We keep getting asked by schools and hobby clubs for a cheap robot car that learners can build and then program. I want us to make a two-deck, four-wheel robot car chassis, about 20,000 a year. It should come with everything needed to drive except the controller, which they bring themselves (3.3 V logic). They'll put it together with a screwdriver and small pliers. Cost matters more than looks.

It lives on dry classroom floors and is stored in trays, so keep it within 280 x 180 x 75 mm and under 650 g ready to run. It has to carry 1 kg of boards and sensors on the top deck, all fixed with M3 screws. I'd like at least 0.5 m/s on the flat, and with the full kilogram it must still turn on its own spot, for a few seconds at a time. Apart from the wheels, nothing should hang lower than 12 mm off the floor, because of mat edges and cables. Power is four AA cells, and rechargeables are fine. Clubs will want to measure wheel speed later, so leave them a way to do it; we won't supply the readers.

Schools have drawers full of the common hobby gearmotors and push-on wheels, and ours must swap with them. That means a 5.4 mm shaft with two flats 3.7 mm apart, 36.8 mm from end to end, a gearbox 23 mm high and 18.8 mm thick, and two M3 holes 17.5 mm apart, 20.5 mm behind the shaft. We're a small plastics shop doing moulding and sheet work. Our presses take nothing over about 80 mm across, and a few people build the gearboxes by hand, so no fitting or adjusting at the bench.

---

**What turning on the spot asks of each wheel**

I budget 585 g ready to run: 170 g of decks, 120 g of gearmotors, 115 g of wheels, 65 g of hardware and battery box, 100 g of cells and 15 g of electronics. With 1 kg on top, each wheel carries 1.585 x 9.81 / 4 = 3.9 N.

Driving straight is easy. Turning on the spot is the hard case, because all four tyres scrub sideways. With a track of 134.5 mm and a wheelbase of 113.4 mm, the driving share of the friction is 56.7 / 88 = 0.64. On a floor with friction 0.8, a wheel of 33 mm radius needs 0.8 x 3.9 x 0.64 x 0.033 = 0.066 N m. Empty, it needs 0.024 N m.

**Four motors and no steering**

A steered axle needs knuckles, a linkage and a servo, and still can't turn on the spot. One motor a side with a belt saves two motors, but each would have to give 0.13 N m at the wheels, which is all that a small hobby motor geared for 0.5 m/s gives at stall. So each wheel gets its own gearmotor, and the car steers by running its sides at different speeds.

The motor is a bought size 130 brushed type, 9,600 rpm at 6 V. The common ratio of 48 would give 0.69 m/s without load, but at 5 V only 0.078 N m at stall. That is a thin margin over 0.066, and too little at friction 1.0, which asks for 0.083. A ratio of 120 would turn the car more easily but reach only 0.28 m/s. I choose 57.6, which gives 167 rpm and 0.58 m/s. The stall torque at the wheel is then about 0.113 N m at 6 V and 0.094 N m at 5 V, an estimate to be tested.

**Where the motors, cells and decks go**

The motor cans point toward the middle. Pointing outward, they would take the places of the standoffs near the deck's ends. Inward, the tail shafts of front and rear motors end 4.8 mm apart, so the wheelbase can hardly be shorter.

The battery box, 57 x 62 mm, fits between the four motors. Its own screw holes meet none in the deck there, so foam tape holds it.

The gearboxes lie on the lower deck. Below the axle come 11.5 mm of gearbox, 3 mm of deck and 4 mm of bracket head. A wheel radius of 33 mm leaves 14.5 mm to the floor.

The decks stand 30 mm apart on four brass standoffs. A 25 mm standoff would be too short, since the cable ties on the rear motors reach 26.7 mm above the lower deck.

**Decks too large for our presses**

At 253 x 148 mm a deck can't be moulded here. Aluminium sheet would short out boards that learners bolt down carelessly. I choose 3 mm extruded acrylic, laser cut, with both decks to one drawing. One kilogram at the middle of the upper deck gives 2.4 MPa in the net section beside the middle windows (330 N mm / 135 mm³), or about 7 MPa at the windows' sharp corners, and a sag of about 1.6 mm. Acrylic bears 70 MPa briefly but can craze at 5 to 10 MPa in time, so if a lasting load test fails, the corners need a larger radius. Acrylic is brittle, so the deck screws are driven to 0.3 N m only.

**Holding a gearbox to a brittle sheet**

Each gearbox is clamped between two acrylic T brackets, cut from the same sheet. Their heads catch under the deck, and two M3 x 28 screws pass through both brackets and the gearbox. Bent metal angles would do the job, but add a piece from another trade.

I allow extruded sheet to vary by 0.3 mm either way. The slots are therefore 3.5 mm wide, and the land between slot and notch is 18.5 mm against an 18.8 mm gearbox, so the brackets always close on the gearbox first. Their screw holes are 0.6 mm longer than wide, so each head can be pushed up tight before clamping.

**A ratio of 57.6 between two axes**

The gearbox is only 23 mm high, so the gears share two axes 12 mm apart: the output shaft and a fixed 2 mm steel pin. A 10-tooth motor pinion drives a 32-tooth crown gear, and three spur meshes follow: 12 to 36, 16 to 32 and 12 to 36. That is 3.2 x 3 x 2 x 3 = 57.6.

All gears are module 0.5, moulded in acetal. At 0.113 N m the last mesh carries 0.113 / 0.009 = 12.6 N on a face of 2.1 mm. With a form factor of about 0.3 that is 40 MPa at the root, roughly 60% of what acetal bears once; fatigue has to be tested before release.

The second gear turns freely on the output axis, shut in between the output gear and the inner end's sleeve, so the output shaft can't be one piece. A core of bolt steel, 2.2 mm across, runs through the second gear and joins two acetal shaft ends. The output gear is moulded in one with the wheel's end, so drive torque never passes through the press fit. The wheel's load bends the bare core by about 125 N mm, or 120 MPa.

The shaft ends run in greased holes of the ABS case. The outer one carries about 20 N in a loaded turn, wheel and tooth loads together. That is 20 / (5.4 x 1.8) = 2.1 MPa at 167 rpm or less, so at most 0.1 MPa m/s. Dry acetal bears about that, so with grease ball bearings should be needless, but a wear test must confirm it.

**Gearboxes that drop together**

The case splits on the plane of the motor's axis. Pin, shaft, gears and motor all go in from one side. Four pegs locate the lid, two tapping screws close it, and a TPU strap holds the motor. Nothing is adjusted. At 80,000 gearboxes a year, moulds pay for every plastic piece in them.

**Wheels and speed discs**

The rim is moulded ABS. Its socket takes the standard flats, with small crush ribs to hold it on. The tyre is a hollow moulded TPE ring whose beads snap into grooves in the rim, without glue.

The inner shaft end carries a disc with 20 slots, one for each 10.4 mm of travel. At 25 mm across it dips 1 mm below the deck's upper face, so the deck has a cross-shaped opening there. A waist in the driver board leaves the rear openings free for a reader.

**Getting enough voltage from four cells**

Four nickel-metal hydride cells give 4.8 V, which means at most 0.090 N m at stall before any loss in cells and wiring, and only 0.46 m/s without load. That is too slow. Nickel-zinc cells of the same size give 6.6 V. With all four motors stalled at 3.3 A, an estimated 0.24 ohm leaves 5.8 V on the rail and about 5 V at each motor.

The driver board has a bridge and a resettable fuse for each motor, a main fuse, a switch, a 3.3 V converter and a keyed socket for the controller. Of these, only the switch and the socket are in the model yet. The motor fuses hold 0.4 A, about 0.030 N m at the wheel. A loaded turn draws more, and they let it pass for some seconds. The motor leads are tied to the rear motors and end at plugs ahead of the rear discs. The cells' plug fits no other socket.

**Building and opening it**

We supply the gearmotors built, with leads soldered on. The buyer mounts them with brackets, screws and nuts, tapes down the battery box, screws on the board, ties the leads and plugs them in, and adds cells, standoffs, upper deck and wheels. To change the cells, the upper deck comes off with four screws and the controller's plug. The kit must include a charger made for nickel-zinc AA cells, which isn't among its pieces yet.

**Check against the brief**

- Size: met, 253 x 160 x 66 mm against 280 x 180 x 75.
- Mass under 650 g: met by estimate, 585 g; to be weighed.
- 1 kg on the top deck: met briefly with the load near the middle, 7 MPa against 70; lasting load is open. Beyond 1.585 x 56.7 = 90 mm from the middle it would tip the car, so the instructions must forbid that. The tyres stand 11.5 mm above that deck, so wide loads must sit between them or on spacers.
- 0.5 m/s: 0.58 m/s without load at 6 V; loaded speed to be tested.
- Turning on the spot with 1 kg: to be tested. At friction 0.8 and with a centred load it needs 0.066 N m against an estimated 0.078 x 57.6 / 48 = 0.094 at stall. At friction 1.0 it needs 0.083 N m, which leaves a thin margin. If the car fails there, the ratio must rise.
- 12 mm off the floor: met, 14.5 mm under the bracket heads.
- Four AA cells: met with nickel-zinc, which needs its own charger, since chargers for nickel-metal hydride don't suit these cells. One must still be added to the kit, and it raises the price. Nickel-metal hydride cells would avoid that, but at 4.8 V the car would reach only 0.58 x 4.8 / 6 = 0.46 m/s. Alkaline cells sag, and I expect them to turn the car with only half the payload.
- Shaft, gearbox and hole sizes: met, 5.4 x 3.7 x 36.8, 23 x 18.8, and 17.5 and 20.5 mm, as asked. But ours turn a sixth slower than the common gearmotors with a ratio of 48, so a car needs four of one kind; whether schools accept that is still to be asked.
- Wheel speed: met, a disc at each wheel.
- M3 fixing: met, with deck holes of 3.4 and 4 mm. 3.3 V logic: not shown until the board's circuit is drawn.
- Screwdriver and pliers: met if the pliers can also trim two cable ties, though changing cells means lifting the upper deck.
- Presses and bench: met. The largest moulding is the 66 mm tyre, against 80, and no gearbox needs adjusting. Whether a few people can build 80,000 a year has to be timed.
- Low cost: not costed; pieces, moulds and labour must be priced first.

design.py (build123d, millimetres) builds the pieces and their assembly, and ends with product, the parts list, where each made piece names the folder of its shop programs. Its other words: bodies: what moves as one, the first standing still; joins: how the copies of a body hold; joints: a tree, each at 0 in the pose drawn; holds_by: the pair that keeps a setting, or hand, or load; couples: gears, screws, belts and cables; rolls: how it runs on the floor; cables: drawn only; order: each copy with the way it comes from, and how far; show: about six seconds of the product at work; along: threaded on before the wire is fixed; in_place: wound, tied or threaded where it sits; carries: the load of its use; yearly: how many are made in a year; spec: the ratings, loads, sizes and flows of such a product; drives: what moves each axis; tools: tool points with their payload. Part 1 of 2:

FILE: design.py
"""Two-deck four-wheel robot car chassis. The front is -y, the car's left is +x."""
import math

from build123d import *


DRAFT = 1
SLOPE, PIN_SLOPE = math.tan(math.radians(DRAFT)), 0.01
UP = (Align.CENTER, Align.CENTER, Align.MIN)
DOWN = (Align.CENTER, Align.CENTER, Align.MAX)

SHEET, SHEET_SCATTER = 3, 0.3
DECK_L, DECK_W, BODY_W, WING_L = 253, 148, 100, 35
BUMPER_Y, BUMPER_SIDE, BUMPER_ANGLE = 92.3, 8.2, 32
BUMPER_R, NOSE_R, EDGE_R, CUT_R = 9, 85, 1, 0.6
AXLE_Y = 56.7
BIG_HOLE_D, BIG_HOLE_Y = 20, 97.5
HOLE_D, M3_CLEAR = 4, 3.4
CROSS_X, CROSS_LONG, CROSS_SHORT = 22.6, (7, 21), (15.5, 7.7)
AXLE_HOLE_PITCH = 9
WINDOW, WINDOW_X, WINDOW_Y, WINDOW_PITCH, WINDOWS = (5, 9), 17, 92, 8, 4
MID_WINDOW_AT = (15, -18)
CENTRE_HOLES_Y = (22, -1.4, -31)
SIDE_HOLES = [(42.6, -53), (45.2, 13.3)]
WING_SLOT, WING_SLOT_X = (5, 16), 48.7
PAIRED_HOLES = [(70.5, 7), (50, 96.7)]
WING_HOLE_X = 57.5
BUMPER_HOLES = [(7, 123), (46.8, 114), (58.5, 106.8)]
NOSE_SLOT, NOSE_SLOT_Y = (66, 4), 113.8
SKEW_SLOT, SKEW_SLOT_AT = (33, 3.6), (49.1, 105.1)
STANDOFFS_AT = [(42.6, -83.4), (45, 83.7)]
STANDOFF_L, STANDOFF_AF, STANDOFF_THREAD = 30, 5, 8
TAB_PLAY, SLOT_PLAY = 0.3, 0.5
LAND_RELIEF = 0.15  # slot and notch reach so far under the gearbox, so that the brackets always close on it

# T bracket
TAB_W, STEM_W, STEM_H, HEAD_W, HEAD_H, BRACKET_R, RELIEF_R = 11.7, 9.7, 24.5, 16, 4, 2, 0.5

# TT gearmotor faces: 5.4 shaft with flats 3.7 apart, M3 holes 17.5 apart and 20.5 behind it
SHAFT_D, SHAFT_FLATS, SHAFT_OUT = 5.4, 3.7, 9
MOUNT_X, MOUNT_PITCH, MOUNT_D = -20.5, 17.5, 3.2
CASE_HALF, CASE_W = 9.4, 23

# Gearbox case, about the output axis with the nose toward +x
CASE_NOSE, CASE_BACK, CASE_R, CASE_WALL = 11.3, -25.7, 5, 1.3
CASE_FLOOR = CASE_HALF - CASE_WALL
LUG_L, LUG_W, LUG_HOLE_D = 5, 5, 2.6
NECK_END, NECK_D, NECK_HALF = -37.2, 22.6, 8.6
HOOK_X, HOOK_POST, HOOK_LIP, HOOK_W, HOOK_T = -31.3, 2, 1.2, 4.6, 0.9
BOSS_R = 2.6
CASE_SCREW_AT, CASE_SCREW_D, CASE_SCREW_L = (-23.1, 5.3), 1.7, 12
CASE_SCREW_SEAT, CASE_SCREW_HEAD, CASE_SCREW_CLEAR, PILOT_D, PILOT_L = 7.8, 3.5, 1.8, 1.4, 5.2
PEGS_AT, PEG_D, PEG_L, PEG_BOSS_R = [(8.4, 8.6), (-23.9, 9.3)], 1.7, 2.2, 1.8
BEARING_D, BEARING_BOSS_R, BEARING_RING_H, THRUST_Z = 5.6, 4.1, 0.2, 7.5  # plain greased holes, with room for the shaft ends' swell over the knurls
PIN_X, PIN_D, PIN_L, PIN_TOP, PIN_BOSS_R, CROWN_SEAT = -12, 2, 17.8, 8.5, 2.1, 4.8
PIN_PLAY, GEAR_PLAY, PINION_ROOM_R = 0.05, 0.1, 3.4
PIP_D, PIP_H = 4, 1.8
SLIP, RUN, FLOAT, LEAD_IN = 0.1, 0.2, 0.1, 0.3
PRESS = 0.05  # under the plain shaft, and so 0.2 under the crests of its knurl
SNUG, CRUSH, CRUSH_RIB_R = 0.02, 0.1, 0.3  # the wheel's and the disc's sockets are snug, and their ribs stand 0.1 into the shaft

# Gears, with heights from the case's parting toward the wheel
MODULE, PRESSURE_ANGLE, BACKLASH, ROOT_ROUND = 0.5, math.radians(20), 0.07, 0.1
MOTOR_TEETH, CROWN_TEETH = 10, 32
SMALL_TEETH, LARGE_TEETH = 12, 36
SECOND_PINION_TEETH, THIRD_TEETH = 16, 32
# Shift, addendum and dedendum in modules. The teeth are long and deep-rooted, so that they stay in mesh through the play of the bearings
MOTOR_FORM, SMALL_FORM, LARGE_FORM = (0.3, 0.9, 1.4), (0.3, 1, 1.55), (-0.3, 1.15, 1.4)
SECOND_PINION_FORM, THIRD_FORM = (0.1, 1.1, 1.55), (-0.1, 1.15, 1.5)
MOTOR_PINION_L, MOTOR_PINION_AT, PINION_PRESS = 4, 3.6, 0.03  # the bore centres on the motor's shaft, and the shaft's knurl drives it
CROWN_R, CROWN_ROOT, CROWN_TIP, CROWN_FACE, CROWN_PINION_TOP = 8.9, -3.3, -2.1, (7.8, 8.8), 1.4
SECOND_Z, THIRD_Z, OUTPUT_Z = (-1, 1.1), (3.4, 4.8), (5.2, 7.3)
HUB_R, SLEEVE_R, COLLAR_R, COLLAR_T = 2.1, 2.4, 3.5, 1.5
CORE_D, CORE_L, KNURL_L, END_HOLE_D = 2.2, 28, 7, 1.2
CORE_END_D, CORE_END_L = 2, 7.5  # the ends are thinner, so that the second gear slips over their knurls

# Size 130 motor
MOTOR_X, MOTOR_D, MOTOR_FLATS, CAN_L, CAP_L, CAN_WALL = -25.8, 20.1, 15.1, 20, 5, 0.5
MOTOR_BOSS_D, MOTOR_BOSS_L, REAR_BOSS_D, REAR_BOSS_L, BUSH_D = 6.1, 1.6, 10, 2, 5
MOTOR_SHAFT_D, MOTOR_SHAFT_OUT, MOTOR_SHAFT_L = 2, 9.5, 38
MOTOR_KNURL_H, MOTOR_KNURL_RIDGES = 0.05, 12
ARMATURE_D, ARMATURE_Z, ARMATURE_L, COMMUTATOR_D = 13, -5, 9, 3.6
CAN_DIMPLE_D, CAN_DIMPLE_Z, CAP_RIB_T, CAP_POCKET = 2.4, -2.2, 0.9, (3, 2.4, 3.6)
CAN_TAB_W, BRUSH_Z, BRUSH_W, BRUSH_T, TAG_X, TAG_Y = 3, -22.2, 2, 0.2, 6.2, 9.3
STRAP_W, STRAP_T, STRAP_EYE_D, STRAP_BAR, STRAP_BEND, STRAP_STRETCH = 11, 0.7, 13.4, 3, 2, 0.35  # stretched at the hooks and at the end cap

# Encoder disc
DISC_D, DISC_T, DISC_SLOTS, DISC_SLOT, DISC_SLOT_R = 25, 3, 20, (3.8, 1.2), 9.2

# Wheel, about its middle plane with the outer face toward +z
TYRE_R, TYRE_HALF, TRACK = 33, 12.8, 134.5
TREAD_DEPTH, TREAD_DIP, TREAD_HALF, CARCASS = 0.8, 0.6, 11, 2
TREAD_BLOCKS, BLOCK_L = 30, 5.7
TREAD_ROWS = [(0.5, 3.5, 0.2, 1.2), (4.5, 7.5, 1.1, 0.3), (8.5, 12.4, 0.1, -1.1)]  # from, to across; lead at each
RIM_HALF, LIP_R, LIP_Z, SEAT_R, RIDGE_R, RIDGE_Z, BARREL_R = 12.6, 26, 11.2, 25.1, 26.2, (7.4, 8.6), 23.9
TYRE_STRETCH = 0.55  # the beads are this much under their seats and snap into the rim's grooves
WEB_Z, RING_R, RING_TOP, STAR_TOP = 8.6, 21.4, 9.8, 10.8
SPOKES, STAR_VALLEY, SPOKE_TIP, DIMPLE_R, RIB_T, RIB_Z = 5, 10.6, 4.2, 16, 1.1, 1
CUP_R, CUP_FLOOR, RIM_WALL, CAP_R, CAP_TOP, STUD_R = 8.7, 4.8, 1.4, 4.4, 9.4, 6.2
WHEEL_HUB_R, SOCKET_DEPTH, HUB_BORE = 4.2, 7.8, 3.6

# Battery box for four AA cells (IEC size R6)
CELL_D, CELL_L, CELL_PITCH, CELLS = 14.3, 50.3, 15, 4
BOX_L, BOX_W, BOX_H, BOX_FLOOR, BOX_WALL, BOX_HOLE_PITCH = 57, 62, 15, 2, 1.2, 30
CONTACT_T, CONTACT_W, CONTACT_H, STUD_L, TAG_TOP, TAG_ASIDE, SPRING_WIRE = 0.3, 9, 5.2, 0.6, 17, -3.5, 0.7
TAPE_SIZE = (50, 50, 1)  # between the motors the box's own holes meet none of the deck's, so it is taped down

BOARD_W, BOARD_Y, BOARD_T, BOARD_R, SPACER_L, BOARD_HOLE_D = 36, (-24, 65), 1.6, 2, 3, 3.2
WAIST_W, WAIST_L = 27, 11  # leaves the crosses free for the forks of the discs' readers
BOARD_HOLES = [(0, 0), (13, NOSE_SLOT_Y - AXLE_Y), (-13, NOSE_SLOT_Y - AXLE_Y)]

# JST XH plugs for the motors and the controller, and a JST VH plug, which fits no other socket, for the cells
PLUG_PITCH, SOCKET_SIZE, PLUG_SIZE, SOCKET_FLOOR, SOCKET_HOLE_D = 2.5, (7.4, 5.8, 7), (5.7, 4.1, 7.5), 2, 1
MOTOR_SOCKETS_X, MOTOR_SOCKETS_Y = (4.3, 12.9), -19.5
CONTROL_POLES, CONTROL_SOCKET_AT = 6, (0, BIG_HOLE_Y - AXLE_Y)
SUPPLY_PITCH, SUPPLY_SOCKET_AT, SUPPLY_HOLE_D = 3.96, (-12.6, -11.2), 1.7
SUPPLY_BASE, SUPPLY_BASE_Y, SUPPLY_POST, SUPPLY_POST_Z, SUPPLY_LOCK, SUPPLY_PLUG_H = (7.9, 6.8, 3.2), -1.4, 1.14, (-3.7, 10.9), (5.5, 1.2, 8.5), 13.3

# Switch at the board's rear edge, with its lever level with the tail
SWITCH_SIZE, SWITCH_PITCH, SWITCH_HOLE_D, SWITCH_TRAVEL, LEVER_SIZE = (12.7, 8, 6.9), 4.7, 1.6, 4, (4, 5, 3)
SWITCH_AT, SWITCH_PINS_Y, SWITCH_LEGS_AT, LEVER_SUNK = (0, BOARD_Y[1] - SWITCH_SIZE[1] / 2), -5.5, (5.9, 1.5), 1

# Leads are tied to the rear motors and end at plugs ahead of the discs
LEAD_D, SUPPLY_LEAD_D, LEAD_PITCH, LEAD_BEND, LEAD_Z, SUPPLY_LEAD_Z = 1.3, 1.6, 1.5, 6, 47.3, 49.4
TIE_Y, TIE_W, TIE_T, TIE_HEAD = 13.5, 2.5, 1, (5, 4.7, 3.6)

# Fasteners; the motor and board screws have a nylon locking patch, since liquid threadlocker crazes acrylic
DECK_SCREW_HEAD = (6, 1.9)  # plain threads: the upper four come out whenever the cells do
DECK_SCREW_L, MOTOR_SCREW_L, BOARD_SCREW_L, NUT_H = 7.5, 28, 12, 2.4

# Places that follow
NOTCH_X = 48.5
GEARBOX_X = NOTCH_X - CASE_HALF
BRACKET_Y = AXLE_Y + MOUNT_X
FLOOR_Z = TYRE_R - CASE_W / 2
LOWER_Z, UPPER_Z = FLOOR_Z - SHEET, FLOOR_Z + STANDOFF_L
BOARD_Z, BOX_Z = FLOOR_Z + SPACER_L, FLOOR_Z + TAPE_SIZE[2]
SHAFT_END = CASE_HALF + SHAFT_OUT
COLLAR_Z = THRUST_Z - RUN
WHEEL_Z = TRACK / 2 - GEARBOX_X
HUB_END = SHAFT_END - WHEEL_Z - SOCKET_DEPTH
MOTOR_END = MOTOR_X - CAN_L - CAP_L
STRAP_BACK = MOTOR_END + STRAP_STRETCH
CELL_Z = BOX_FLOOR + CELL_D / 2
CONTACT_X = BOX_L / 2 - BOX_WALL
CELL_ROWS = [(k - (CELLS - 1) / 2) * CELL_PITCH for k in range(CELLS)]
CORNERS = {"front left": (1, -1), "front right": (-1, -1), "rear left": (1, 1), "rear right": (-1, 1)}
SOCKETS_AT = [(side * MOTOR_SOCKETS_X[end > 0], MOTOR_SOCKETS_Y) for side, end in CORNERS.values()]
SWITCH_PINS = [(k * SWITCH_PITCH, SWITCH_PINS_Y) for k in (-1, 0, 1)]


def both_sides(*points):
    return [(side * x, y) for x, y in points for side in (1, -1)]


def both_ends(*points):
    return [(x, end * y) for x, y in points for end in (1, -1)]


def all_corners(*points):
    return both_ends(*both_sides(*points))


def polar(radius, angle):
    return radius * math.cos(angle), radius * math.sin(angle)


def outline(points):
    with BuildSketch() as sketch:
        with BuildLine():
            Polyline(*points, close=True)
        make_face()
    return sketch.sketch


def turned(points):
    """The solid of an outline of (radius, z) about z."""
    with BuildPart() as solid:
        revolve(Plane.XZ * outline(points), Axis.Z)
    return solid.part


# ---------------------------------------------------------------- Acrylic

def make_deck():
    shoulder = (DECK_W / 2, BUMPER_Y + BUMPER_SIDE)
    nose = (shoulder[0] - (DECK_L / 2 - shoulder[1]) / math.tan(math.radians(BUMPER_ANGLE)), DECK_L / 2)
    slot = (SHEET + SLOT_PLAY, TAB_W + TAB_PLAY)
    from_gearbox = CASE_HALF - LAND_RELIEF + slot[0] / 2
    with BuildSketch() as bumper:
        Polygon((DECK_W / 2, BUMPER_Y), shoulder, nose, (-nose[0], nose[1]), (-shoulder[0], shoulder[1]), (-DECK_W / 2, BUMPER_Y), align=None)
        for level, radius in ((nose[1], NOSE_R), (shoulder[1], BUMPER_R), (BUMPER_Y, EDGE_R)):
            fillet([v for v in bumper.vertices() if abs(v.Y - level) < 1e-6], radius)
    with BuildSketch() as cross:
        Rectangle(*CROSS_LONG)
        Rectangle(*CROSS_SHORT)
        fillet(cross.vertices(), CUT_R)
    with BuildPart() as deck:
        with BuildSketch() as plan:
            Rectangle(BODY_W, 2 * BUMPER_Y)
            RectangleRounded(DECK_W, WING_L, EDGE_R)
            with PolarLocations(0, 2):
                add(bumper.sketch)
            fillet([v for v in plan.vertices() if abs(abs(v.X) - BODY_W / 2) < 1e-6], CUT_R)
            with Locations(*all_corners((GEARBOX_X + from_gearbox, BRACKET_Y), (GEARBOX_X - from_gearbox, BRACKET_Y))):
                Rectangle(*slot, mode=Mode.SUBTRACT)  # bracket notches and slots
            with Locations(*all_corners((CROSS_X, AXLE_Y))):
                add(cross.sketch, mode=Mode.SUBTRACT)  # room for the encoder discs
            with Locations(*all_corners(*[(WINDOW_X + k * WINDOW_PITCH, WINDOW_Y) for k in range(WINDOWS)]), *both_sides(MID_WINDOW_AT)):
                RectangleRounded(*WINDOW, CUT_R, mode=Mode.SUBTRACT)
            with Locations(*both_sides((WING_SLOT_X, 0))):
                RectangleRounded(*WING_SLOT, CUT_R, mode=Mode.SUBTRACT)
            with Locations(*both_ends((0, NOSE_SLOT_Y))):
                SlotOverall(*NOSE_SLOT, mode=Mode.SUBTRACT)
            for side, end in CORNERS.values():
                with Locations((side * SKEW_SLOT_AT[0], end * SKEW_SLOT_AT[1])):
                    SlotOverall(*SKEW_SLOT, rotation=-side * end * BUMPER_ANGLE, mode=Mode.SUBTRACT)
        extrude(amount=SHEET)
        with Locations(*both_ends((0, BIG_HOLE_Y))):
            Hole(BIG_HOLE_D / 2)
        with Locations(*all_corners((AXLE_HOLE_PITCH, AXLE_Y), *PAIRED_HOLES), *both_ends((0, AXLE_Y)), *both_sides(*SIDE_HOLES, (WING_HOLE_X, 0)), *[(0, y) for y in CENTRE_HOLES_Y]):
            Hole(HOLE_D / 2)
        with Locations(*all_corners(*BUMPER_HOLES), *both_sides(*STANDOFFS_AT)):
            Hole(M3_CLEAR / 2)
    return deck.part


def make_bracket():
    """y = 0 lies level with the lower deck's upper face. The tab fills the deck's slot; the stem is narrower, to pass the battery box.
    The screw holes are long, so that the head is pushed up tight under thick or thin sheet before the screws clamp it."""
    half = [(TAB_W / 2, -SHEET), (TAB_W / 2, -2 * RELIEF_R), (STEM_W / 2, -RELIEF_R), (STEM_W / 2, STEM_H)]
    with BuildPart() as bracket:
        with BuildSketch() as plan:
            Polygon(*half, *[(-x, y) for x, y in reversed(half)], align=None)
            fillet(plan.vertices().group_by(Axis.Y)[-1], BRACKET_R)
            with Locations(*both_sides((TAB_W / 2, RELIEF_R - SHEET))):
                Circle(RELIEF_R, mode=Mode.SUBTRACT)
            with Locations((0, -SHEET - HEAD_H / 2)):
                Rectangle(HEAD_W, HEAD_H)
            fillet(plan.vertices().group_by(Axis.Y)[0], EDGE_R)
            with Locations(*[(0, CASE_W / 2 + way * MOUNT_PITCH / 2) for way in (1, -1)]):
                SlotCenterToCenter(2 * SHEET_SCATTER, M3_CLEAR, rotation=90, mode=Mode.SUBTRACT)
        extrude(amount=SHEET)
    return bracket.part


# ---------------------------------------------------------------- Gearbox case

def flatted(diameter, flats):
    with BuildSketch() as section:
        Circle(diameter / 2)
        Rectangle(diameter + 1, flats, mode=Mode.INTERSECT)
    return section.sketch


def core_pin(diameter, length, widens=1):
    """A cored hole up from z = 0, with the least draft that lets its pin go."""
    with BuildPart() as pin:
        Cone(diameter / 2, diameter / 2 + widens * length * PIN_SLOPE, length, align=UP)
    return pin.part


def case_plan(inset):
    with BuildSketch() as plan:
        with Locations(((CASE_NOSE + CASE_BACK) / 2, 0)):
            Rectangle(CASE_NOSE - CASE_BACK - 2 * inset, CASE_W - 2 * inset)
        fillet(plan.vertices().group_by(Axis.X)[-1], CASE_R - inset)
    return plan.sketch


def case_room(pin_seat, beyond=1):
    """The hollow of a half, from its parting at z = 0: gear room, motor seat and the window under the hook."""
    back_peg = PEGS_AT[1]
    with BuildPart() as room:
        extrude(case_plan(CASE_WALL), CASE_FLOOR, taper=DRAFT)
        fillet(room.faces().sort_by(Axis.Z)[-1].edges(), 0.4)
        for places, radius in (([(MOUNT_X, MOUNT_PITCH / 2), CASE_SCREW_AT], BOSS_R), ([PEGS_AT[0]], PEG_BOSS_R), ([back_peg], BOSS_R)):
            with Locations(*both_ends(*places)):
                Cone(radius, radius + CASE_FLOOR * SLOPE, CASE_FLOOR, align=UP, mode=Mode.SUBTRACT)
        with Locations((0, 0, THRUST_Z)):
            Cylinder(BEARING_BOSS_R, CASE_WALL, align=UP, mode=Mode.SUBTRACT)
            Cone(BEARING_D / 2 + LEAD_IN, BEARING_D / 2, LEAD_IN, align=UP)
        with Locations((PIN_X, 0, pin_seat)):
            Cone(PIN_BOSS_R, PIN_BOSS_R + CASE_FLOOR * SLOPE, CASE_FLOOR, align=UP, mode=Mode.SUBTRACT)
        with BuildPart() as pinion_room:
            with Locations(Location((CASE_BACK + CASE_WALL, 0, 0), (0, 90, 0))):
                Cylinder(PINION_ROOM_R, MOUNT_X - CASE_BACK, align=UP)
            split(bisect_by=Plane.XY)
        with BuildPart() as seat:
            extrude(Plane.YZ.offset(MOTOR_X + 1) * flatted(MOTOR_D + SLIP, MOTOR_FLATS + SLIP), NECK_END - MOTOR_X - 1 - beyond)
            split(bisect_by=Plane((CASE_BACK, 0, 0), z_dir=(-1, 0, -SLOPE)))
            with Locations(Location((CASE_BACK, 0, 0), (0, 90, 0))):
                Cylinder((MOTOR_BOSS_D + RUN) / 2, 2 * (MOUNT_X - CASE_BACK))
            split(bisect_by=Plane.XY)
        with Locations((HOOK_X, 0, MOTOR_FLATS / 2)):
            Box(HOOK_LIP + RUN, HOOK_W + RUN, NECK_HALF + STRAP_T - MOTOR_FLATS / 2, align=(Align.MIN, Align.CENTER, Align.MIN))
    return room.part


def case_half(pin_seat):
    with BuildPart() as half:
        extrude(Plane.YZ.offset(CASE_BACK + 1) * flatted(NECK_D, 2 * NECK_HALF), NECK_END - CASE_BACK - 1)
        split(bisect_by=Plane((NECK_END, 0, 0), z_dir=(1, 0, -SLOPE)))
        split(bisect_by=Plane.XY)
        extrude(case_plan(0), CASE_HALF, taper=DRAFT)
        chamfer(half.faces().sort_by(Axis.Z)[-1].edges(), LEAD_IN)
        with BuildSketch():
            with Locations((CASE_NOSE, 0)):
                RectangleRounded(2 * LUG_L, LUG_W, CUT_R)
        extrude(amount=CASE_WALL)
        with Locations((HOOK_X - HOOK_POST, 0, NECK_HALF)):
            Box(HOOK_POST, HOOK_W, STRAP_T, align=(Align.MIN, Align.CENTER, Align.MIN))
            with Locations((0, 0, STRAP_T)):
                Box(HOOK_POST + HOOK_LIP, HOOK_W, HOOK_T, align=(Align.MIN, Align.CENTER, Align.MIN))
        chamfer(half.faces().sort_by(Axis.Z)[-1].edges().sort_by(Axis.X)[0], HOOK_T - RUN)  # ramp for the strap
        with Locations((0, 0, CASE_HALF)):
            Cone(BEARING_BOSS_R, BEARING_BOSS_R - BEARING_RING_H, BEARING_RING_H, align=UP)
        add(case_room(pin_seat), mode=Mode.SUBTRACT)
        Hole(BEARING_D / 2)
        with Locations(*both_ends((MOUNT_X, MOUNT_PITCH / 2))):
            add(core_pin(MOUNT_D, CASE_HALF), mode=Mode.SUBTRACT)
        with Locations((CASE_NOSE + LUG_L / 2, 0)):
            Hole(LUG_HOLE_D / 2)
    return half.part


def make_gearbox_base():
    """The inboard half, with pegs, locating pip and the screws' heads."""
    with BuildPart() as base:
        add(case_half(CROWN_SEAT))
        with Locations((PIN_X, 0, CASE_HALF)):
            Cylinder(PIP_D / 2, PIP_H, align=UP)
        with Locations(*both_ends(*PEGS_AT)):
            Cylinder(PEG_D / 2, PEG_L, align=DOWN)
        chamfer(base.edges().group_by(Axis.Z)[0] + base.edges().group_by(Axis.Z)[-1], LEAD_IN)
        with Locations((PIN_X, 0, CROWN_SEAT)):
            Cylinder((PIN_D + PIN_PLAY) / 2, PIN_L - PIN_TOP - CROWN_SEAT + FLOAT, align=UP, mode=Mode.SUBTRACT)
            Cone(PIN_D / 2 + LEAD_IN, PIN_D / 2, LEAD_IN, align=UP, mode=Mode.SUBTRACT)
        with Locations(*both_ends(CASE_SCREW_AT)):
            add(core_pin(CASE_SCREW_CLEAR, CASE_SCREW_SEAT), mode=Mode.SUBTRACT)
            with Locations((0, 0, CASE_SCREW_SEAT)):
                add(core_pin(CASE_SCREW_HEAD, CASE_HALF - CASE_SCREW_SEAT), mode=Mode.SUBTRACT)
    return base.part


def make_gearbox_lid():
    """The outboard half, with peg sockets and the screws' pilot holes."""
    with BuildPart() as lid:
        add(case_half(THRUST_Z))
        with Locations(*both_ends(*PEGS_AT)):
            Cylinder((PEG_D + SLIP) / 2, PEG_L + LEAD_IN, align=UP, mode=Mode.SUBTRACT)
        with Locations(*both_ends(CASE_SCREW_AT)):
            add(core_pin(PILOT_D, PILOT_L, -1), mode=Mode.SUBTRACT)
            Cone(PILOT_D / 2 + LEAD_IN, PILOT_D / 2 - SLIP, LEAD_IN, align=UP, mode=Mode.SUBTRACT)
            with Locations((0, 0, PILOT_L + CASE_WALL)):
                add(core_pin(CASE_SCREW_HEAD - 0.7, CASE_HALF - PILOT_L - CASE_WALL), mode=Mode.SUBTRACT)  # cores out the boss
        with Locations((PIN_X, 0, THRUST_Z)):
            Cylinder((PIN_D + PIN_PLAY) / 2, PIN_TOP - THRUST_Z + FLOAT, align=UP, mode=Mode.SUBTRACT)
    return lid.part


def strap_outline(offset, reach):
    """The strap's inner face, moved out by offset, as far forward as reach."""
    back, half = STRAP_BACK - offset, NECK_HALF + offset
    waist = MOTOR_FLATS / 2 + RUN + offset
    with BuildSketch(Plane.XZ) as section:
        Polygon((reach, half), (NECK_END, half), (back, waist), (back, -waist), (NECK_END, -half), (reach, -half), align=None)
        fillet(section.vertices().group_by(Axis.X)[0], STRAP_BEND / 2 + offset)
    return section.sketch


def make_strap():
    tip = HOOK_X + STRAP_BAR
    window = HOOK_POST + HOOK_LIP + 1 - STRAP_STRETCH
    with BuildPart() as strap:
        extrude(strap_outline(STRAP_T, tip), STRAP_W / 2, both=True)
        fillet(strap.edges().filter_by(Axis.Z).group_by(Axis.X)[-1], STRAP_BEND)
        with BuildSketch(Plane.YZ.offset(STRAP_BACK)):
            Circle(STRAP_EYE_D / 2)  # eye round the motor's rear boss
        extrude(amount=-STRAP_T)
        extrude(strap_outline(0, tip + 1), STRAP_W, both=True, mode=Mode.SUBTRACT)
        with Locations((HOOK_X - STRAP_STRETCH - window / 2, 0, 0)):
            Box(window, HOOK_W + 2 * RUN, CASE_W, mode=Mode.SUBTRACT)
        with Locations(Location((MOTOR_END, 0, 0), (0, 90, 0))):
            Cylinder((REAR_BOSS_D + RUN) / 2, 4 * STRAP_T, mode=Mode.SUBTRACT)
    return strap.part


# ---------------------------------------------------------------- Gears

def half_tooth(teeth, shift, radius):
    """Half the angle that an involute tooth spans at that radius."""
    pitch_r = MODULE * teeth / 2
    pressure = math.acos(min(1, pitch_r * math.cos(PRESSURE_ANGLE) / radius))
    thickness = MODULE * (math.pi / 2 + 2 * shift * math.tan(PRESSURE_ANGLE)) - BACKLASH
    return thickness / (2 * pitch_r) + math.tan(PRESSURE_ANGLE) - PRESSURE_ANGLE - math.tan(pressure) + pressure


def gear_outline(teeth, form, z):
    """A spur gear at height z, with a tooth on +x."""
    shift, addendum, dedendum = form
    pitch_r = MODULE * teeth / 2
    tip, root = pitch_r + MODULE * (addendum + shift), pitch_r - MODULE * (dedendum - shift)
    heel, foot = root + ROOT_ROUND, pitch_r * math.cos(PRESSURE_ANGLE)
    flank = [(r, half_tooth(teeth, shift, r)) for r in (foot, (foot + tip) / 2, tip)]
    step, span = 2 * math.pi / teeth, flank[0][1]
    with BuildSketch(Plane.XY.offset(z)) as gear:
        with BuildLine():
            for middle in (k * step for k in range(teeth)):
                for way in (-1, 1):
                    ThreePointArc(*[polar(r, middle + way * angle) for r, angle in flank])
                    Line(polar(heel, middle + way * span), polar(foot, middle + way * span))
                Line(polar(tip, middle - flank[2][1]), polar(tip, middle + flank[2][1]))
                ThreePointArc(polar(heel, middle + span), polar(root, middle + step / 2), polar(heel, middle + step - span))
        make_face()
    return gear.sketch


def crown_section(radius):
    """A face tooth across its radius: the rack that the motor pinion rolls on there."""
    rolling = radius * MOTOR_TEETH / CROWN_TEETH
    lean = math.tan(math.acos(MODULE * MOTOR_TEETH / 2 * math.cos(PRESSURE_ANGLE) / rolling))
    half = math.pi * radius / CROWN_TEETH - rolling * half_tooth(MOTOR_TEETH, MOTOR_FORM[0], rolling) - BACKLASH
    root, tip = (half - (z + rolling) * lean for z in (CROWN_ROOT, CROWN_TIP))
    return Plane.YZ.offset(radius) * outline([(-root, CROWN_ROOT), (root, CROWN_ROOT), (tip, CROWN_TIP), (-tip, CROWN_TIP)])


def bore(diameter, low, high):
    """A hole with a lead-in at its lower end."""
    return turned([(0, low), (diameter / 2 + LEAD_IN, low), (diameter / 2, low + LEAD_IN), (diameter / 2, high), (0, high)])


def make_motor_pinion():
    with BuildPart() as pinion:
        extrude(gear_outline(MOTOR_TEETH, MOTOR_FORM, 0), MOTOR_PINION_L)
        add(bore(MOTOR_SHAFT_D - PINION_PRESS, 0, MOTOR_PINION_L), mode=Mode.SUBTRACT)
    return pinion.part


def make_crown_gear():
    """Its back runs on the base's boss, and its long hub lets the rim rock by 0.1 only: the contact ratio stays over 1.1."""
    top = THIRD_Z[0] - FLOAT
    with BuildPart() as tooth:
        loft([crown_section(radius) for radius in CROWN_FACE], ruled=True)
    with BuildPart() as gear:
        with Locations((0, 0, -CROWN_SEAT)):
            Cylinder(CROWN_R, CROWN_SEAT + CROWN_ROOT, align=UP)
            Cylinder(HUB_R, CROWN_SEAT + top, align=UP)
        with PolarLocations(0, CROWN_TEETH):
            add(tooth.part)
        extrude(gear_outline(SMALL_TEETH, SMALL_FORM, CROWN_ROOT), CROWN_PINION_TOP - CROWN_ROOT)
        add(bore(PIN_D + GEAR_PLAY, -CROWN_SEAT, top), mode=Mode.SUBTRACT)
    return gear.part


def make_second_gear():
    low, high = SECOND_Z
    with BuildPart() as gear:
        extrude(gear_outline(LARGE_TEETH, LARGE_FORM, low).rotate(Axis.Z, 180 / LARGE_TEETH), high - low)
        extrude(gear_outline(SECOND_PINION_TEETH, SECOND_PINION_FORM, high), OUTPUT_Z[0] - RUN - high)
        add(bore(CORE_D + GEAR_PLAY, low, OUTPUT_Z[0]), mode=Mode.SUBTRACT)
    return gear.part


def make_third_gear():
    low, high = THIRD_Z
    with BuildPart() as gear:
        extrude(gear_outline(THIRD_TEETH, THIRD_FORM, low).rotate(Axis.Z, 180 / THIRD_TEETH), high - low)
        extrude(gear_outline(SMALL_TEETH, SMALL_FORM, high), COLLAR_Z - high)
        add(bore(PIN_D + GEAR_PLAY, low, THRUST_Z), mode=Mode.SUBTRACT)
    return gear.part


def shaft_end(start):
    """A TT shaft end along +z with its thrust collar and a sleeve from start. Its bore steps down just beyond the core's shoulder, and ends in a seat for the core's tip."""
    journal, step, seat = CASE_HALF + BEARING_RING_H + RUN, CORE_L / 2 - CORE_END_L, CORE_L / 2 - LEAD_IN
    grip_r = (CORE_END_D - PRESS) / 2
    with BuildPart() as shaft:
        with Locations((0, 0, COLLAR_Z)):
            Cylinder(COLLAR_R, COLLAR_T, align=DOWN)
            Cone(SLEEVE_R, SLEEVE_R + (COLLAR_Z - start) * SLOPE, COLLAR_Z - start, align=DOWN)
            Cylinder(SHAFT_D / 2, journal - COLLAR_Z, align=UP)
        extrude(Plane.XY.offset(journal) * flatted(SHAFT_D, SHAFT_FLATS), SHAFT_END - journal)
        chamfer(shaft.faces().sort_by(Axis.Z)[-1].edges(), LEAD_IN)
        add(bore(CORE_D - PRESS, start, step), mode=Mode.SUBTRACT)
        with Locations((0, 0, step)):
            Cone((CORE_D - PRESS) / 2, grip_r, LEAD_IN, align=UP, mode=Mode.SUBTRACT)
            Cylinder(grip_r, seat - step, align=UP, mode=Mode.SUBTRACT)
        with Locations((0, 0, seat)):
            Cone(grip_r, grip_r - LEAD_IN, LEAD_IN, align=UP, mode=Mode.SUBTRACT)
        Hole(END_HOLE_D / 2, SHAFT_END)  # right through: it vents the bore, and its pin bears on the far half of the mould
    return shaft.part


def shaft_socket(depth):
    """The hole for a TT shaft end, up from z = 0: the flats drive, and four crush ribs hold it on."""
    rib_x, rib_y = (size / 2 - CRUSH + CRUSH_RIB_R for size in (SHAFT_D, SHAFT_FLATS))
    mouth = flatted(SHAFT_D + 2 * LEAD_IN, SHAFT_FLATS + 2 * LEAD_IN)
    with BuildPart() as socket:
        with BuildSketch():
            add(flatted(SHAFT_D - SNUG, SHAFT_FLATS - SNUG))
            with Locations(*both_sides((rib_x, 0)), *both_ends((0, rib_y))):
                Circle(CRUSH_RIB_R, mode=Mode.SUBTRACT)
        extrude(amount=depth)
        extrude(mouth, 2 * LEAD_IN, taper=40)
    return socket.part


def make_output_gear():
    """Pressed home on the core's tip, as the inner shaft end is, which leaves the second gear 0.4 of end float."""
    low, high = OUTPUT_Z
    with BuildPart() as gear:
        extrude(gear_outline(LARGE_TEETH, LARGE_FORM, low).rotate(Axis.Z, 180 / LARGE_TEETH), high - low)
        Hole(HUB_R)
        add(shaft_end(low))
    return gear.part


def make_inner_shaft():
    return shaft_end(RUN - SECOND_Z[0])


def make_core():
    """Both ends are knurled over KNURL_L, to 2.15 across the crests, and ground to length; the second gear runs on the plain middle, which stands above the crests."""
    middle = CORE_L / 2 - CORE_END_L - LEAD_IN
    with BuildPart() as core:
        Cylinder(CORE_END_D / 2, CORE_L)
        chamfer(core.edges().filter_by(GeomType.CIRCLE), LEAD_IN)
        Cylinder(CORE_D / 2, 2 * middle)
        with Locations(Plane.XY.offset(middle), Plane.YX.offset(middle)):
            Cone(CORE_D / 2, CORE_END_D / 2, LEAD_IN, align=UP)  # shoulders that lead the gear on
    return core.part


def make_gear_pin():
    with BuildPart() as pin:
        Cylinder(PIN_D / 2, PIN_L, align=UP)
        chamfer(pin.edges().filter_by(GeomType.CIRCLE), 0.2)
    return pin.part


def make_encoder_disc():
    with BuildPart() as disc:
        with BuildSketch():
            Circle(DISC_D / 2)
            with PolarLocations(DISC_SLOT_R, DISC_SLOTS):
                Rectangle(*DISC_SLOT, mode=Mode.SUBTRACT)
        extrude(amount=DISC_T)
        add(shaft_socket(DISC_T), mode=Mode.SUBTRACT)
    return disc.part


# ---------------------------------------------------------------- Wheel

def make_rim():
    valley = math.pi / SPOKES
    reach = BARREL_R + 0.5
    star = [point for k in range(SPOKES) for point in (
        polar(reach, 2 * k * valley - SPOKE_TIP / 2 / reach), polar(reach, 2 * k * valley + SPOKE_TIP / 2 / reach), polar(STAR_VALLEY, (2 * k + 1) * valley))]
    bead_seat = [(LIP_R - LEAD_IN, RIM_HALF), (LIP_R, RIM_HALF - LEAD_IN), (LIP_R, LIP_Z), (SEAT_R, LIP_Z), (SEAT_R, RIDGE_Z[1]),
                 (RIDGE_R, RIDGE_Z[1]), (RIDGE_R, RIDGE_Z[0]), (SEAT_R, RIDGE_Z[0])]
    waist = BARREL_R - (WEB_Z + RIM_HALF) * SLOPE
    with BuildPart() as rib:
        with BuildSketch(Plane.XY.offset(RIB_Z)):
            with Locations(((CUP_R + 0.5 + reach) / 2, 0)):
                Rectangle(reach - CUP_R - 0.5, RIB_T)
        extrude(amount=WEB_Z - RIB_Z, taper=-DRAFT)
    with BuildPart() as rim:
        add(turned([*bead_seat, *[(r, -z) for r, z in reversed(bead_seat)], (BARREL_R + 0.7, -RIM_HALF), (BARREL_R, 0.7 - RIM_HALF), (waist, WEB_Z),
                    (RING_R, WEB_Z), (RING_R + SLIP, RING_TOP), (waist, RING_TOP), (BARREL_R, RIM_HALF - LEAD_IN), (BARREL_R + LEAD_IN, RIM_HALF)]))
        with BuildSketch(Plane.XY.offset(WEB_Z)) as face:
            add(outline(star))
            fillet(face.vertices().sort_by_distance((0, 0, 0))[:SPOKES], 2)
        extrude(amount=STAR_TOP - WEB_Z)
        with PolarLocations(0, SPOKES):
            add(rib.part)
        add(turned([(0, WEB_Z), (CUP_R + RIM_WALL, WEB_Z), (CUP_R + RIM_WALL - 0.5, CUP_FLOOR - RIM_WALL), (WHEEL_HUB_R + 1, CUP_FLOOR - RIM_WALL),
                    (WHEEL_HUB_R + LEAD_IN, CUP_FLOOR - RIM_WALL - 1), (WHEEL_HUB_R, HUB_END), (0, HUB_END)]))
        add(turned([(0, STAR_TOP), (CUP_R, STAR_TOP), (CUP_R - 1, CUP_FLOOR), (CAP_R, CUP_FLOOR), (CAP_R - SLIP, CAP_TOP - 0.5), (CAP_R - 0.6, CAP_TOP), (0, CAP_TOP)]), mode=Mode.SUBTRACT)
        with Locations((0, 0, WEB_Z)):
            Cylinder(CAP_R - 0.6, CAP_TOP - WEB_Z, align=UP)
        with Locations((0, 0, CUP_FLOOR)):
            with PolarLocations(STUD_R, SPOKES, 180 / SPOKES):
                Cone(0.8, 0.6, 1.4, align=UP)  # mock wheel studs
        with Locations((0, 0, STAR_TOP)):
            with PolarLocations(DIMPLE_R, SPOKES):
                Cone(0.6, 1, 0.4, align=DOWN, mode=Mode.SUBTRACT)
        with Locations((0, 0, HUB_END)):
            add(shaft_socket(SOCKET_DEPTH), mode=Mode.SUBTRACT)
        with Locations((0, 0, HUB_END + SOCKET_DEPTH)):
            depth = CAP_TOP - RIM_WALL - HUB_END - SOCKET_DEPTH
            Cone(HUB_BORE / 2, HUB_BORE / 2 - depth * SLOPE / 1.5, depth, align=UP, mode=Mode.SUBTRACT)
    return rim.part


def tyre_section(crown_r, shoulder, flank):
    """The solid inside a crown that dips at its middle, rounds over the shoulder and runs on down the flank's points."""
    with BuildPart() as solid:
        with BuildSketch(Plane.XZ):
            with BuildLine():
                ThreePointArc((crown_r, -shoulder), (crown_r - TREAD_DIP, 0), (crown_r, shoulder))
                for way in (1, -1):
                    RadiusArc((crown_r, way * shoulder), (flank[0][0], way * flank[0][1]), -way * (crown_r - flank[0][0]) * 1.05)
                    Polyline(*[(r, way * z) for r, z in flank], (0, way * flank[-1][1]))
                Line((0, -flank[-1][1]), (0, flank[-1][1]))
            make_face()
        revolve(axis=Axis.Z)
    return solid.part


def tyre_room():
    """The hollow of the tyre, with the beads' seats."""
    inner_r, bead_r = TYRE_R - TREAD_DEPTH - CARCASS, SEAT_R - TYRE_STRETCH
    return tyre_section(inner_r, RIDGE_Z[1], [(inner_r - 1.6, TYRE_HALF - 2.6), (RIDGE_R + 1.4, TYRE_HALF - 2.6), (RIDGE_R + RUN, RIDGE_Z[1]), (bead_r, RIDGE_Z[1]),
                                              (bead_r, LIP_Z), (LIP_R, LIP_Z), (LIP_R, RIM_HALF)])


def make_tyre():
    groove_r = TYRE_R - TREAD_DEPTH
    with BuildPart() as blocks:
        for start, stop, lead_a, lead_b in TREAD_ROWS:
            for way in (1, -1):
                corners = [(lead_a - BLOCK_L / 2, start), (lead_a + BLOCK_L / 2, start), (lead_b + BLOCK_L / 2, stop), (lead_b - BLOCK_L / 2, stop)]
                with BuildSketch(Plane.YZ.offset(groove_r - 1.6)) as block:
                    add(outline([(way * along, way * across) for along, across in corners]))
                    fillet(block.vertices(), 0.5)
                extrude(amount=4, dir=(1, 0, 0))
        add(tyre_section(TYRE_R, TREAD_HALF, [(TYRE_R - 1.4, TYRE_HALF - 0.5), (groove_r - 2, TYRE_HALF - 0.5)]), mode=Mode.INTERSECT)
    with BuildPart() as tyre:
        add(tyre_section(groove_r, TREAD_HALF - 0.5, [(groove_r - 2.4, TYRE_HALF), (LIP_R + 1, TYRE_HALF), (LIP_R + 0.5, RIM_HALF)]))
        with PolarLocations(0, TREAD_BLOCKS, 90):
            add(blocks.part)
        add(tyre_room(), mode=Mode.SUBTRACT)
    return tyre.part


# ---------------------------------------------------------------- Bought motor, along -z from its front face, with the shaft toward +z

def make_motor_can():
    with BuildPart() as can:
        extrude(flatted(MOTOR_D, MOTOR_FLATS), -CAN_L)
        fillet(can.faces().sort_by(Axis.Z)[-1].edges(), 0.9)
        Cylinder(MOTOR_BOSS_D / 2, MOTOR_BOSS_L, align=UP)
        extrude(Plane.XY.offset(-CAN_WALL) * flatted(MOTOR_D - 2 * CAN_WALL, MOTOR_FLATS - 2 * CAN_WALL), -CAN_L, mode=Mode.SUBTRACT)
        Cylinder(BUSH_D / 2, 2 * (MOTOR_BOSS_L - CAN_WALL), mode=Mode.SUBTRACT)
        Hole(MOTOR_SHAFT_D / 2 + 0.5)
        with Locations(*[(x, 0, -CAN_L) for x, y in both_sides((MOTOR_D / 2 - 0.7, 0))]):
            Box(1, CAN_TAB_W, 2)  # tabs folded into the end cap
        with Locations(*[Location((side * MOTOR_D / 2, 0, CAN_DIMPLE_Z), (0, 90, 0)) for side in (1, -1)]):
            Cylinder(CAN_DIMPLE_D / 2, CAN_WALL, mode=Mode.SUBTRACT)  # dimples that stop the magnets
    return can.part


def make_motor_bush():
    with BuildPart() as bush:
        with Locations((0, 0, MOTOR_BOSS_L - CAN_WALL)):
            Cylinder(BUSH_D / 2, 2, align=DOWN)
        Hole(MOTOR_SHAFT_D / 2 + 0.02)
    return bush.part


def make_motor_magnets():
    with BuildPart() as magnets:
        with BuildSketch(Plane.XY.offset(ARMATURE_Z + 1.5)):
            Circle(MOTOR_D / 2 - CAN_WALL)
            Circle(ARMATURE_D / 2 + 0.4, mode=Mode.SUBTRACT)
            Rectangle(MOTOR_D, ARMATURE_D - 1, mode=Mode.INTERSECT)
        extrude(amount=-ARMATURE_L - 3)
    return magnets.part


def make_motor_cap():
    with BuildPart() as cap:
        extrude(Plane.XY.offset(-CAN_L) * flatted(MOTOR_D, MOTOR_FLATS), -CAP_L)
        fillet(cap.faces().sort_by(Axis.Z)[0].edges(), 1.2)
        with Locations((0, 0, -CAN_L - CAP_L)):
            Cylinder(REAR_BOSS_D / 2, REAR_BOSS_L, align=DOWN)
        extrude(Plane.XY.offset(-CAN_L) * flatted(MOTOR_D - 5, MOTOR_FLATS - 3), 1.2 - CAP_L, mode=Mode.SUBTRACT)
        Hole(MOTOR_SHAFT_D / 2 + 0.02, MOTOR_SHAFT_L)
        with Locations(*[(x, 0, -CAN_L) for x, y in both_sides((MOTOR_D / 2 - 0.2, 0))]):
            Box(2, CAN_TAB_W, CAP_L, align=DOWN, mode=Mode.SUBTRACT)
        with Locations((0, 0, -CAN_L - CAP_L)):
            with Locations(*all_corners((MOTOR_D / 2 - 0.2, (CAN_TAB_W + CAP_POCKET[1]) / 2 + CAP_RIB_T))):
                Box(*CAP_POCKET, align=UP, mode=Mode.SUBTRACT)  # leaves a rib on each side of a tab
        add(make_motor_brushes(), mode=Mode.SUBTRACT)
    return cap.part


def make_motor_brushes():
    """Two leaves on the commutator, each ending in its solder tag."""
    leaf = COMMUTATOR_D / 2
    with BuildPart() as brushes:
        with BuildSketch(Plane.XY.offset(BRUSH_Z)):
            for way in (1, -1):
                path = [(leaf, -1.5), (leaf, 1), (TAG_X, 3), (TAG_X, TAG_Y + 1)]
                add(outline([*[(way * x, y) for x, y in path], *[(way * (x + BRUSH_T), y - BRUSH_T * (0 < k < 3)) for k, (x, y) in reversed(list(enumerate(path)))]]))
        extrude(amount=BRUSH_W / 2, both=True)
        with Locations(Location((0, TAG_Y, BRUSH_Z), (0, 90, 0))):
            Cylinder(0.5, MOTOR_D, mode=Mode.SUBTRACT)
    return brushes.part

def make_motor_rotor():
    """The shaft with its straight knurl for the pinion, its three-pole lamination stack and thrust washers."""
    knurl = [polar(MOTOR_SHAFT_D / 2 + (-1) ** k * MOTOR_KNURL_H, k * math.pi / MOTOR_KNURL_RIDGES) for k in range(2 * MOTOR_KNURL_RIDGES)]
    with BuildPart() as rotor:
        with Locations((0, 0, MOTOR_SHAFT_OUT)):
            Cylinder(MOTOR_SHAFT_D / 2, MOTOR_SHAFT_L, align=DOWN)
        chamfer(rotor.edges().filter_by(GeomType.CIRCLE), 0.2)
        extrude(Plane.XY.offset(MOTOR_PINION_AT) * outline(knurl), MOTOR_PINION_L)
        with BuildSketch(Plane.XY.offset(ARMATURE_Z)):
            Circle(ARMATURE_D / 2)
            Circle(ARMATURE_D / 2 - 0.9, mode=Mode.SUBTRACT)
            with PolarLocations(ARMATURE_D / 2, 3, 60):
                Rectangle(3, 1.8, mode=Mode.SUBTRACT)
            with PolarLocations(3, 3):
                Rectangle(6, 2)
            Circle(2)
        extrude(amount=-ARMATURE_L)
        with Locations((0, 0, -1.5), (0, 0, 1.55 - CAN_L - CAP_L)):
            Cylinder(1.6, 0.5)
        with Locations((0, 0, -1)):
            Cylinder(1.6, 0.5, align=DOWN)
    return rotor.part


def make_motor_windings():
    with BuildPart() as coil:
        with BuildSketch(Plane.YZ.offset(2.1)):
            with Locations((0, ARMATURE_Z - ARMATURE_L / 2)):
                RectangleRounded(5.6, ARMATURE_L + 4, 2.4)
                Rectangle(2, ARMATURE_L, mode=Mode.SUBTRACT)
        extrude(amount=2.7)
    with BuildPart() as windings:
        with PolarLocations(0, 3):
            add(coil.part)
    return windings.part


def make_motor_commutator():
    with BuildPart() as commutator:
        with Locations((0, 0, BRUSH_Z - BRUSH_W / 2)):
            Cylinder(COMMUTATOR_D / 2, 5, align=UP)
            with PolarLocations(COMMUTATOR_D / 2, 3, 30):
                Box(0.8, 0.2, 5, align=UP, mode=Mode.SUBTRACT)
        with Locations((0, 0, ARMATURE_Z - ARMATURE_L - 2)):
            with PolarLocations(2.4, 3):
                Box(2.4, 1, 2.4, align=DOWN)  # risers to the windings
            Hole(MOTOR_SHAFT_D / 2)
    return commutator.part


# ---------------------------------------------------------------- Bought supply parts

def make_battery_box():
    with BuildPart() as box:
        with BuildSketch():
            RectangleRounded(BOX_L, BOX_W, 1)
        extrude(amount=BOX_H)
        with Locations(*[(0, y, CELL_Z + SLIP) for y in CELL_ROWS]):
            Cylinder(CELL_D / 2 + 0.15, 2 * CONTACT_X, rotation=(0, 90, 0), mode=Mode.SUBTRACT)
        with Locations((0, 0, CELL_Z - 4)):
            Box(2 * CONTACT_X, CELLS * CELL_PITCH, BOX_H, align=UP, mode=Mode.SUBTRACT)
        with Locations((0, 0, CELL_Z)):
            Box(BOX_L / 2, BOX_W, BOX_H, align=UP, mode=Mode.SUBTRACT)  # room for fingers
        with Locations(*both_ends((0, BOX_HOLE_PITCH / 2))):
            with Locations((0, 0, BOX_FLOOR + 1)):
                Cylinder(3, BOX_H, align=UP, mode=Mode.SUBTRACT)
                CounterSinkHole(BOARD_HOLE_D / 2, 3, counter_sink_angle=90)
    return box.part


def make_box_tape():
    with BuildPart() as tape:
        Box(*TAPE_SIZE, align=UP)
    return tape.part


def make_battery_contacts():
    """Three links put the cells in series; the two end plates carry the tags for the leads."""
    plus = [1 if k % 2 == 0 else -1 for k in range(CELLS)]
    fitted = 2 * (CONTACT_X - CONTACT_T) - STUD_L - CELL_L
    with BuildPart() as spring:
        with BuildLine():
            coil = Helix(pitch=fitted / 3, height=fitted, radius=2.5, cone_angle=-12)
        with BuildSketch(Plane(coil @ 0, z_dir=coil % 0)):
            Circle(SPRING_WIRE / 2)
        sweep(path=coil, is_frenet=True)
    with BuildPart() as contacts:
        plate_x = CONTACT_X - CONTACT_T / 2
        for side, rows in ((1, CELL_ROWS[:2]), (-1, CELL_ROWS[1:3]), (1, CELL_ROWS[2:]), (-1, CELL_ROWS[:1]), (-1, CELL_ROWS[3:])):
            with Locations((side * plate_x, sum(rows) / len(rows), CELL_Z)):
                Box(CONTACT_T, rows[-1] - rows[0] + CONTACT_W, CONTACT_H)
        with Locations(*[(-plate_x, y + TAG_ASIDE, CELL_Z) for y in (CELL_ROWS[0], CELL_ROWS[-1])]):
            Box(CONTACT_T, 2, TAG_TOP - CELL_Z, align=UP)
        for way, y in zip(plus, CELL_ROWS):
            with Locations(Location((way * (CONTACT_X - CONTACT_T), y, CELL_Z), (0, -90 * way, 0))):
                Cylinder(2, STUD_L, align=UP)
            with Locations(Location((-way * (CONTACT_X - CONTACT_T), y, CELL_Z), (0, 90 * way, 0))):
                add(spring.part)
    return contacts.part


def make_cell():
    with BuildPart() as cell:
        Cylinder(CELL_D / 2, CELL_L - 1.2, align=UP)
        chamfer(cell.edges().filter_by(GeomType.CIRCLE), 0.45)
        Cylinder(2.55, CELL_L, align=UP)
    return cell.part


def make_driver_board():
    with BuildPart() as board:
        with BuildSketch() as plan:
            with Locations((0, sum(BOARD_Y) / 2)):
                Rectangle(BOARD_W, BOARD_Y[1] - BOARD_Y[0])
            with Locations(*both_sides((BOARD_W / 2, 0))):
                Rectangle(BOARD_W - WAIST_W, WAIST_L, mode=Mode.SUBTRACT)
            fillet(plan.vertices(), BOARD_R)
        extrude(amount=BOARD_T)
        with Locations(*BOARD_HOLES):
            Hole(BOARD_HOLE_D / 2)
        for places, pitch, poles, hole_d in ((SOCKETS_AT, PLUG_PITCH, 2, SOCKET_HOLE_D), ([CONTROL_SOCKET_AT], PLUG_PITCH, CONTROL_POLES, SOCKET_HOLE_D),
                                             ([SUPPLY_SOCKET_AT], SUPPLY_PITCH, 2, SUPPLY_HOLE_D)):
            with Locations(*places):
                with GridLocations(pitch, 0, poles, 1):
                    Hole(hole_d / 2)
        with Locations(SWITCH_AT):
            with Locations(*SWITCH_PINS, *both_sides(SWITCH_LEGS_AT)):
                Hole(SWITCH_HOLE_D / 2)
    return board.part


def make_socket(poles=2):
    longer = (poles - 2) * PLUG_PITCH
    with BuildPart() as socket:
        Box(SOCKET_SIZE[0] + longer, *SOCKET_SIZE[1:], align=UP)
        with Locations((0, 0, SOCKET_FLOOR)):
            Box(PLUG_SIZE[0] + longer - PRESS, PLUG_SIZE[1] - PRESS, PLUG_SIZE[2], align=UP, mode=Mode.SUBTRACT)
            with Locations((0, -SOCKET_SIZE[1] / 2, 1)):
                Box(3.2 + longer, 2, SOCKET_SIZE[2], align=UP, mode=Mode.SUBTRACT)  # keyway
        with GridLocations(PLUG_PITCH, 0, poles, 1):
            Box(0.64, 0.64, 3.4, align=DOWN)
    return socket.part


def make_plug():
    with BuildPart() as plug:
        Box(*PLUG_SIZE, align=UP)
        chamfer(plug.edges().group_by(Axis.Z)[0], LEAD_IN)
        with Locations((0, -PLUG_SIZE[1] / 2, 1.2)):
            Box(3, 1.4, PLUG_SIZE[2] - 1.2, align=UP)  # key
        with Locations((0, 0, PLUG_SIZE[2])):
            Box(SOCKET_SIZE[0], PLUG_SIZE[1], 0.8, align=DOWN)  # grip
            with GridLocations(PLUG_PITCH, 0, 2, 1):
                Box(1.6, 2, 2, align=DOWN, mode=Mode.SUBTRACT)
    return plug.part


def make_supply_socket():
    with BuildPart() as socket:
        with Locations((0, SUPPLY_BASE_Y)):
            Box(*SUPPLY_BASE, align=UP)
            with Locations((0, (SUPPLY_BASE[1] + SUPPLY_LOCK[1]) / 2)):
                Box(*SUPPLY_LOCK, align=UP)  # wall that keys the plug and takes its latch
        with Locations((0, 0, SUPPLY_POST_Z[0])):
            with GridLocations(SUPPLY_PITCH, 0, 2, 1):
                Box(SUPPLY_POST, SUPPLY_POST, SUPPLY_POST_Z[1] - SUPPLY_POST_Z[0], align=UP)
    return socket.part


def make_supply_plug():
    """Its contacts grip the socket's posts; z = 0 lies on the socket's base."""
    width, wall, height = SUPPLY_LOCK
    with BuildPart() as plug:
        with Locations((0, SUPPLY_BASE_Y)):
            Box(SUPPLY_BASE[0], SUPPLY_BASE[1] - RUN, SUPPLY_PLUG_H, align=UP)
            chamfer(plug.edges().group_by(Axis.Z)[0], LEAD_IN)
            with Locations((0, SUPPLY_BASE[1] / 2 + wall / 2, height - SUPPLY_BASE[2] + RUN)):
                Box(width, 2 * wall, wall, align=UP)
            with Locations((0, SUPPLY_BASE[1] / 2 + 1.5 * wall + RUN, 1)):
                Box(width, wall, height, align=UP)  # latch
        with GridLocations(SUPPLY_PITCH, 0, 2, 1):
            Box(SUPPLY_POST - PRESS, SUPPLY_POST - PRESS, SUPPLY_PLUG_H, align=UP, mode=Mode.SUBTRACT)
            with Locations((0, 0, SUPPLY_PLUG_H)):
                Box(2.6, 2.6, 3, align=DOWN, mode=Mode.SUBTRACT)
    return plug.part


def make_switch_body():
    width, depth, height = SWITCH_SIZE
    with BuildPart() as body:
        Box(*SWITCH_SIZE, align=UP)
        with Locations((0, depth / 2, height / 2)):
            Box(LEVER_SIZE[0] + SWITCH_TRAVEL, 2 * LEVER_SUNK + FLOAT, LEVER_SIZE[2] + RUN, mode=Mode.SUBTRACT)
        with Locations(*[(x, y, height / 2) for x, y in SWITCH_PINS]):
            Box(1.2, 0.4, height / 2 + 3.2, align=DOWN)
            Box(1.2, -SWITCH_PINS_Y - depth / 2, 0.4, align=(Align.CENTER, Align.MIN, Align.MAX))
        with Locations(*both_sides(SWITCH_LEGS_AT)):
            Box(0.4, 1.2, 3.2, align=DOWN)  # legs of the frame
    return body.part


def make_switch_lever():
    """In the off position."""
    with BuildPart() as lever:
        with Locations((SWITCH_TRAVEL / 2, SWITCH_SIZE[1] / 2 - LEVER_SUNK, SWITCH_SIZE[2] / 2)):
            Box(*LEVER_SIZE, align=(Align.CENTER, Align.MIN, Align.CENTER))
    return lever.part


def under_tie(place, diameter):
    """Where a lead lies on the motor's can, outboard of its axis and above it. A side's motor leads have places 0 to 3."""
    radius = (MOTOR_D + diameter) / 2
    angle = (place - 1.5) * LEAD_PITCH / radius
    return radius * math.sin(angle), radius * math.cos(angle)


def make_cable_tie():
    """Drawn tight round the motor's can, its strap and the leads, about y, with +x outboard and the tail cut flush."""
    half = MOTOR_FLATS / 2 + RUN + STRAP_T + 0.5
    shoulder = polar(MOTOR_D / 2, math.acos(MOTOR_FLATS / MOTOR_D))
    crest = MOTOR_D / 2 + LEAD_D
    outer, inner = under_tie(3.6, 2 * LEAD_D), under_tie(-1.9, 2 * SUPPLY_LEAD_D)
    with BuildSketch() as bundle:
        with BuildLine():
            ThreePointArc((-shoulder[0], -shoulder[1]), (0, -MOTOR_D / 2), (shoulder[0], -shoulder[1]))
            Polyline((shoulder[0], -shoulder[1]), (half, -STRAP_W / 2), (half, STRAP_W / 2), outer)
            ThreePointArc(outer, (0, crest), inner)
            Polyline(inner, (-half, STRAP_W / 2), (-half, -STRAP_W / 2), (-shoulder[0], -shoulder[1]))
        make_face()
    with BuildPart() as tie:
        with BuildSketch(Plane.XZ):
            add(bundle.sketch)
            offset(amount=TIE_T)
            add(bundle.sketch, mode=Mode.SUBTRACT)
        extrude(amount=TIE_W / 2, both=True)
        with Locations((0, 0, crest + RUN)):
            Box(*TIE_HEAD, align=UP)
        fillet(tie.faces().sort_by(Axis.Z)[-1].edges(), TIE_T / 2)
    return tie.part


# ---------------------------------------------------------------- Bought fasteners

def cross_recess(top, span, depth):
    with BuildPart() as recess:
        with Locations((0, 0, top)):
            with PolarLocations(0, 2, 45, 180):
                Box(span, span / 4.5, depth, align=DOWN)
            Cone(span / 6, span / 2, depth, align=DOWN, mode=Mode.INTERSECT)
    return recess.part


def make_pan_screw(length, diameter=3, head_d=5.6, head_h=2.4, point=0.35):
    with BuildPart() as screw:
        with BuildSketch(Plane.XZ):
            with BuildLine():
                Polyline((0.29 * head_d, head_h), (0, head_h), (0, -length), (max(diameter / 2 - point, 0.15), -length), (diameter / 2, point - length), (diameter / 2, 0), (head_d / 2, 0), (head_d / 2, 0.45 * head_h))
                TangentArc((head_d / 2, 0.45 * head_h), (0.29 * head_d, head_h), tangent=(0, 1))
            make_face()
        revolve(axis=Axis.Z)
        add(cross_recess(head_h, 0.55 * head_d, 0.7 * head_h), mode=Mode.SUBTRACT)
    return screw.part


def hexagon_bar(across, length):
    with BuildPart() as bar:
        Cylinder(0.59 * across, length, align=UP)
        chamfer(bar.edges().filter_by(GeomType.CIRCLE), 0.08 * across)
        with BuildSketch():
            RegularPolygon(across / 2, 6, major_radius=False)
        extrude(amount=length, mode=Mode.INTERSECT)
    return bar.part


def make_nut():
    with BuildPart() as nut:
        add(hexagon_bar(5.5, NUT_H))
        Hole(1.5)
    return nut.part


def make_standoff():
    with BuildPart() as standoff:
        add(hexagon_bar(STANDOFF_AF, STANDOFF_L))
        with Locations((0, 0, 0), (0, 0, STANDOFF_L - STANDOFF_THREAD)):
            Cylinder(1.5, STANDOFF_THREAD, align=UP, mode=Mode.SUBTRACT)
    return standoff.part


def make_spacer():
    with BuildPart() as spacer:
        Cylinder(3, SPACER_L, align=UP)
        Hole(BOARD_HOLE_D / 2)
    return spacer.part


# ---------------------------------------------------------------- Assembly

FLIP = Rot(180, 0, 0)
GEARBOXES = [Plane((side * GEARBOX_X, end * AXLE_Y, TYRE_R), x_dir=(0, end, 0), z_dir=(side, 0, 0)).location for side, end in CORNERS.values()]
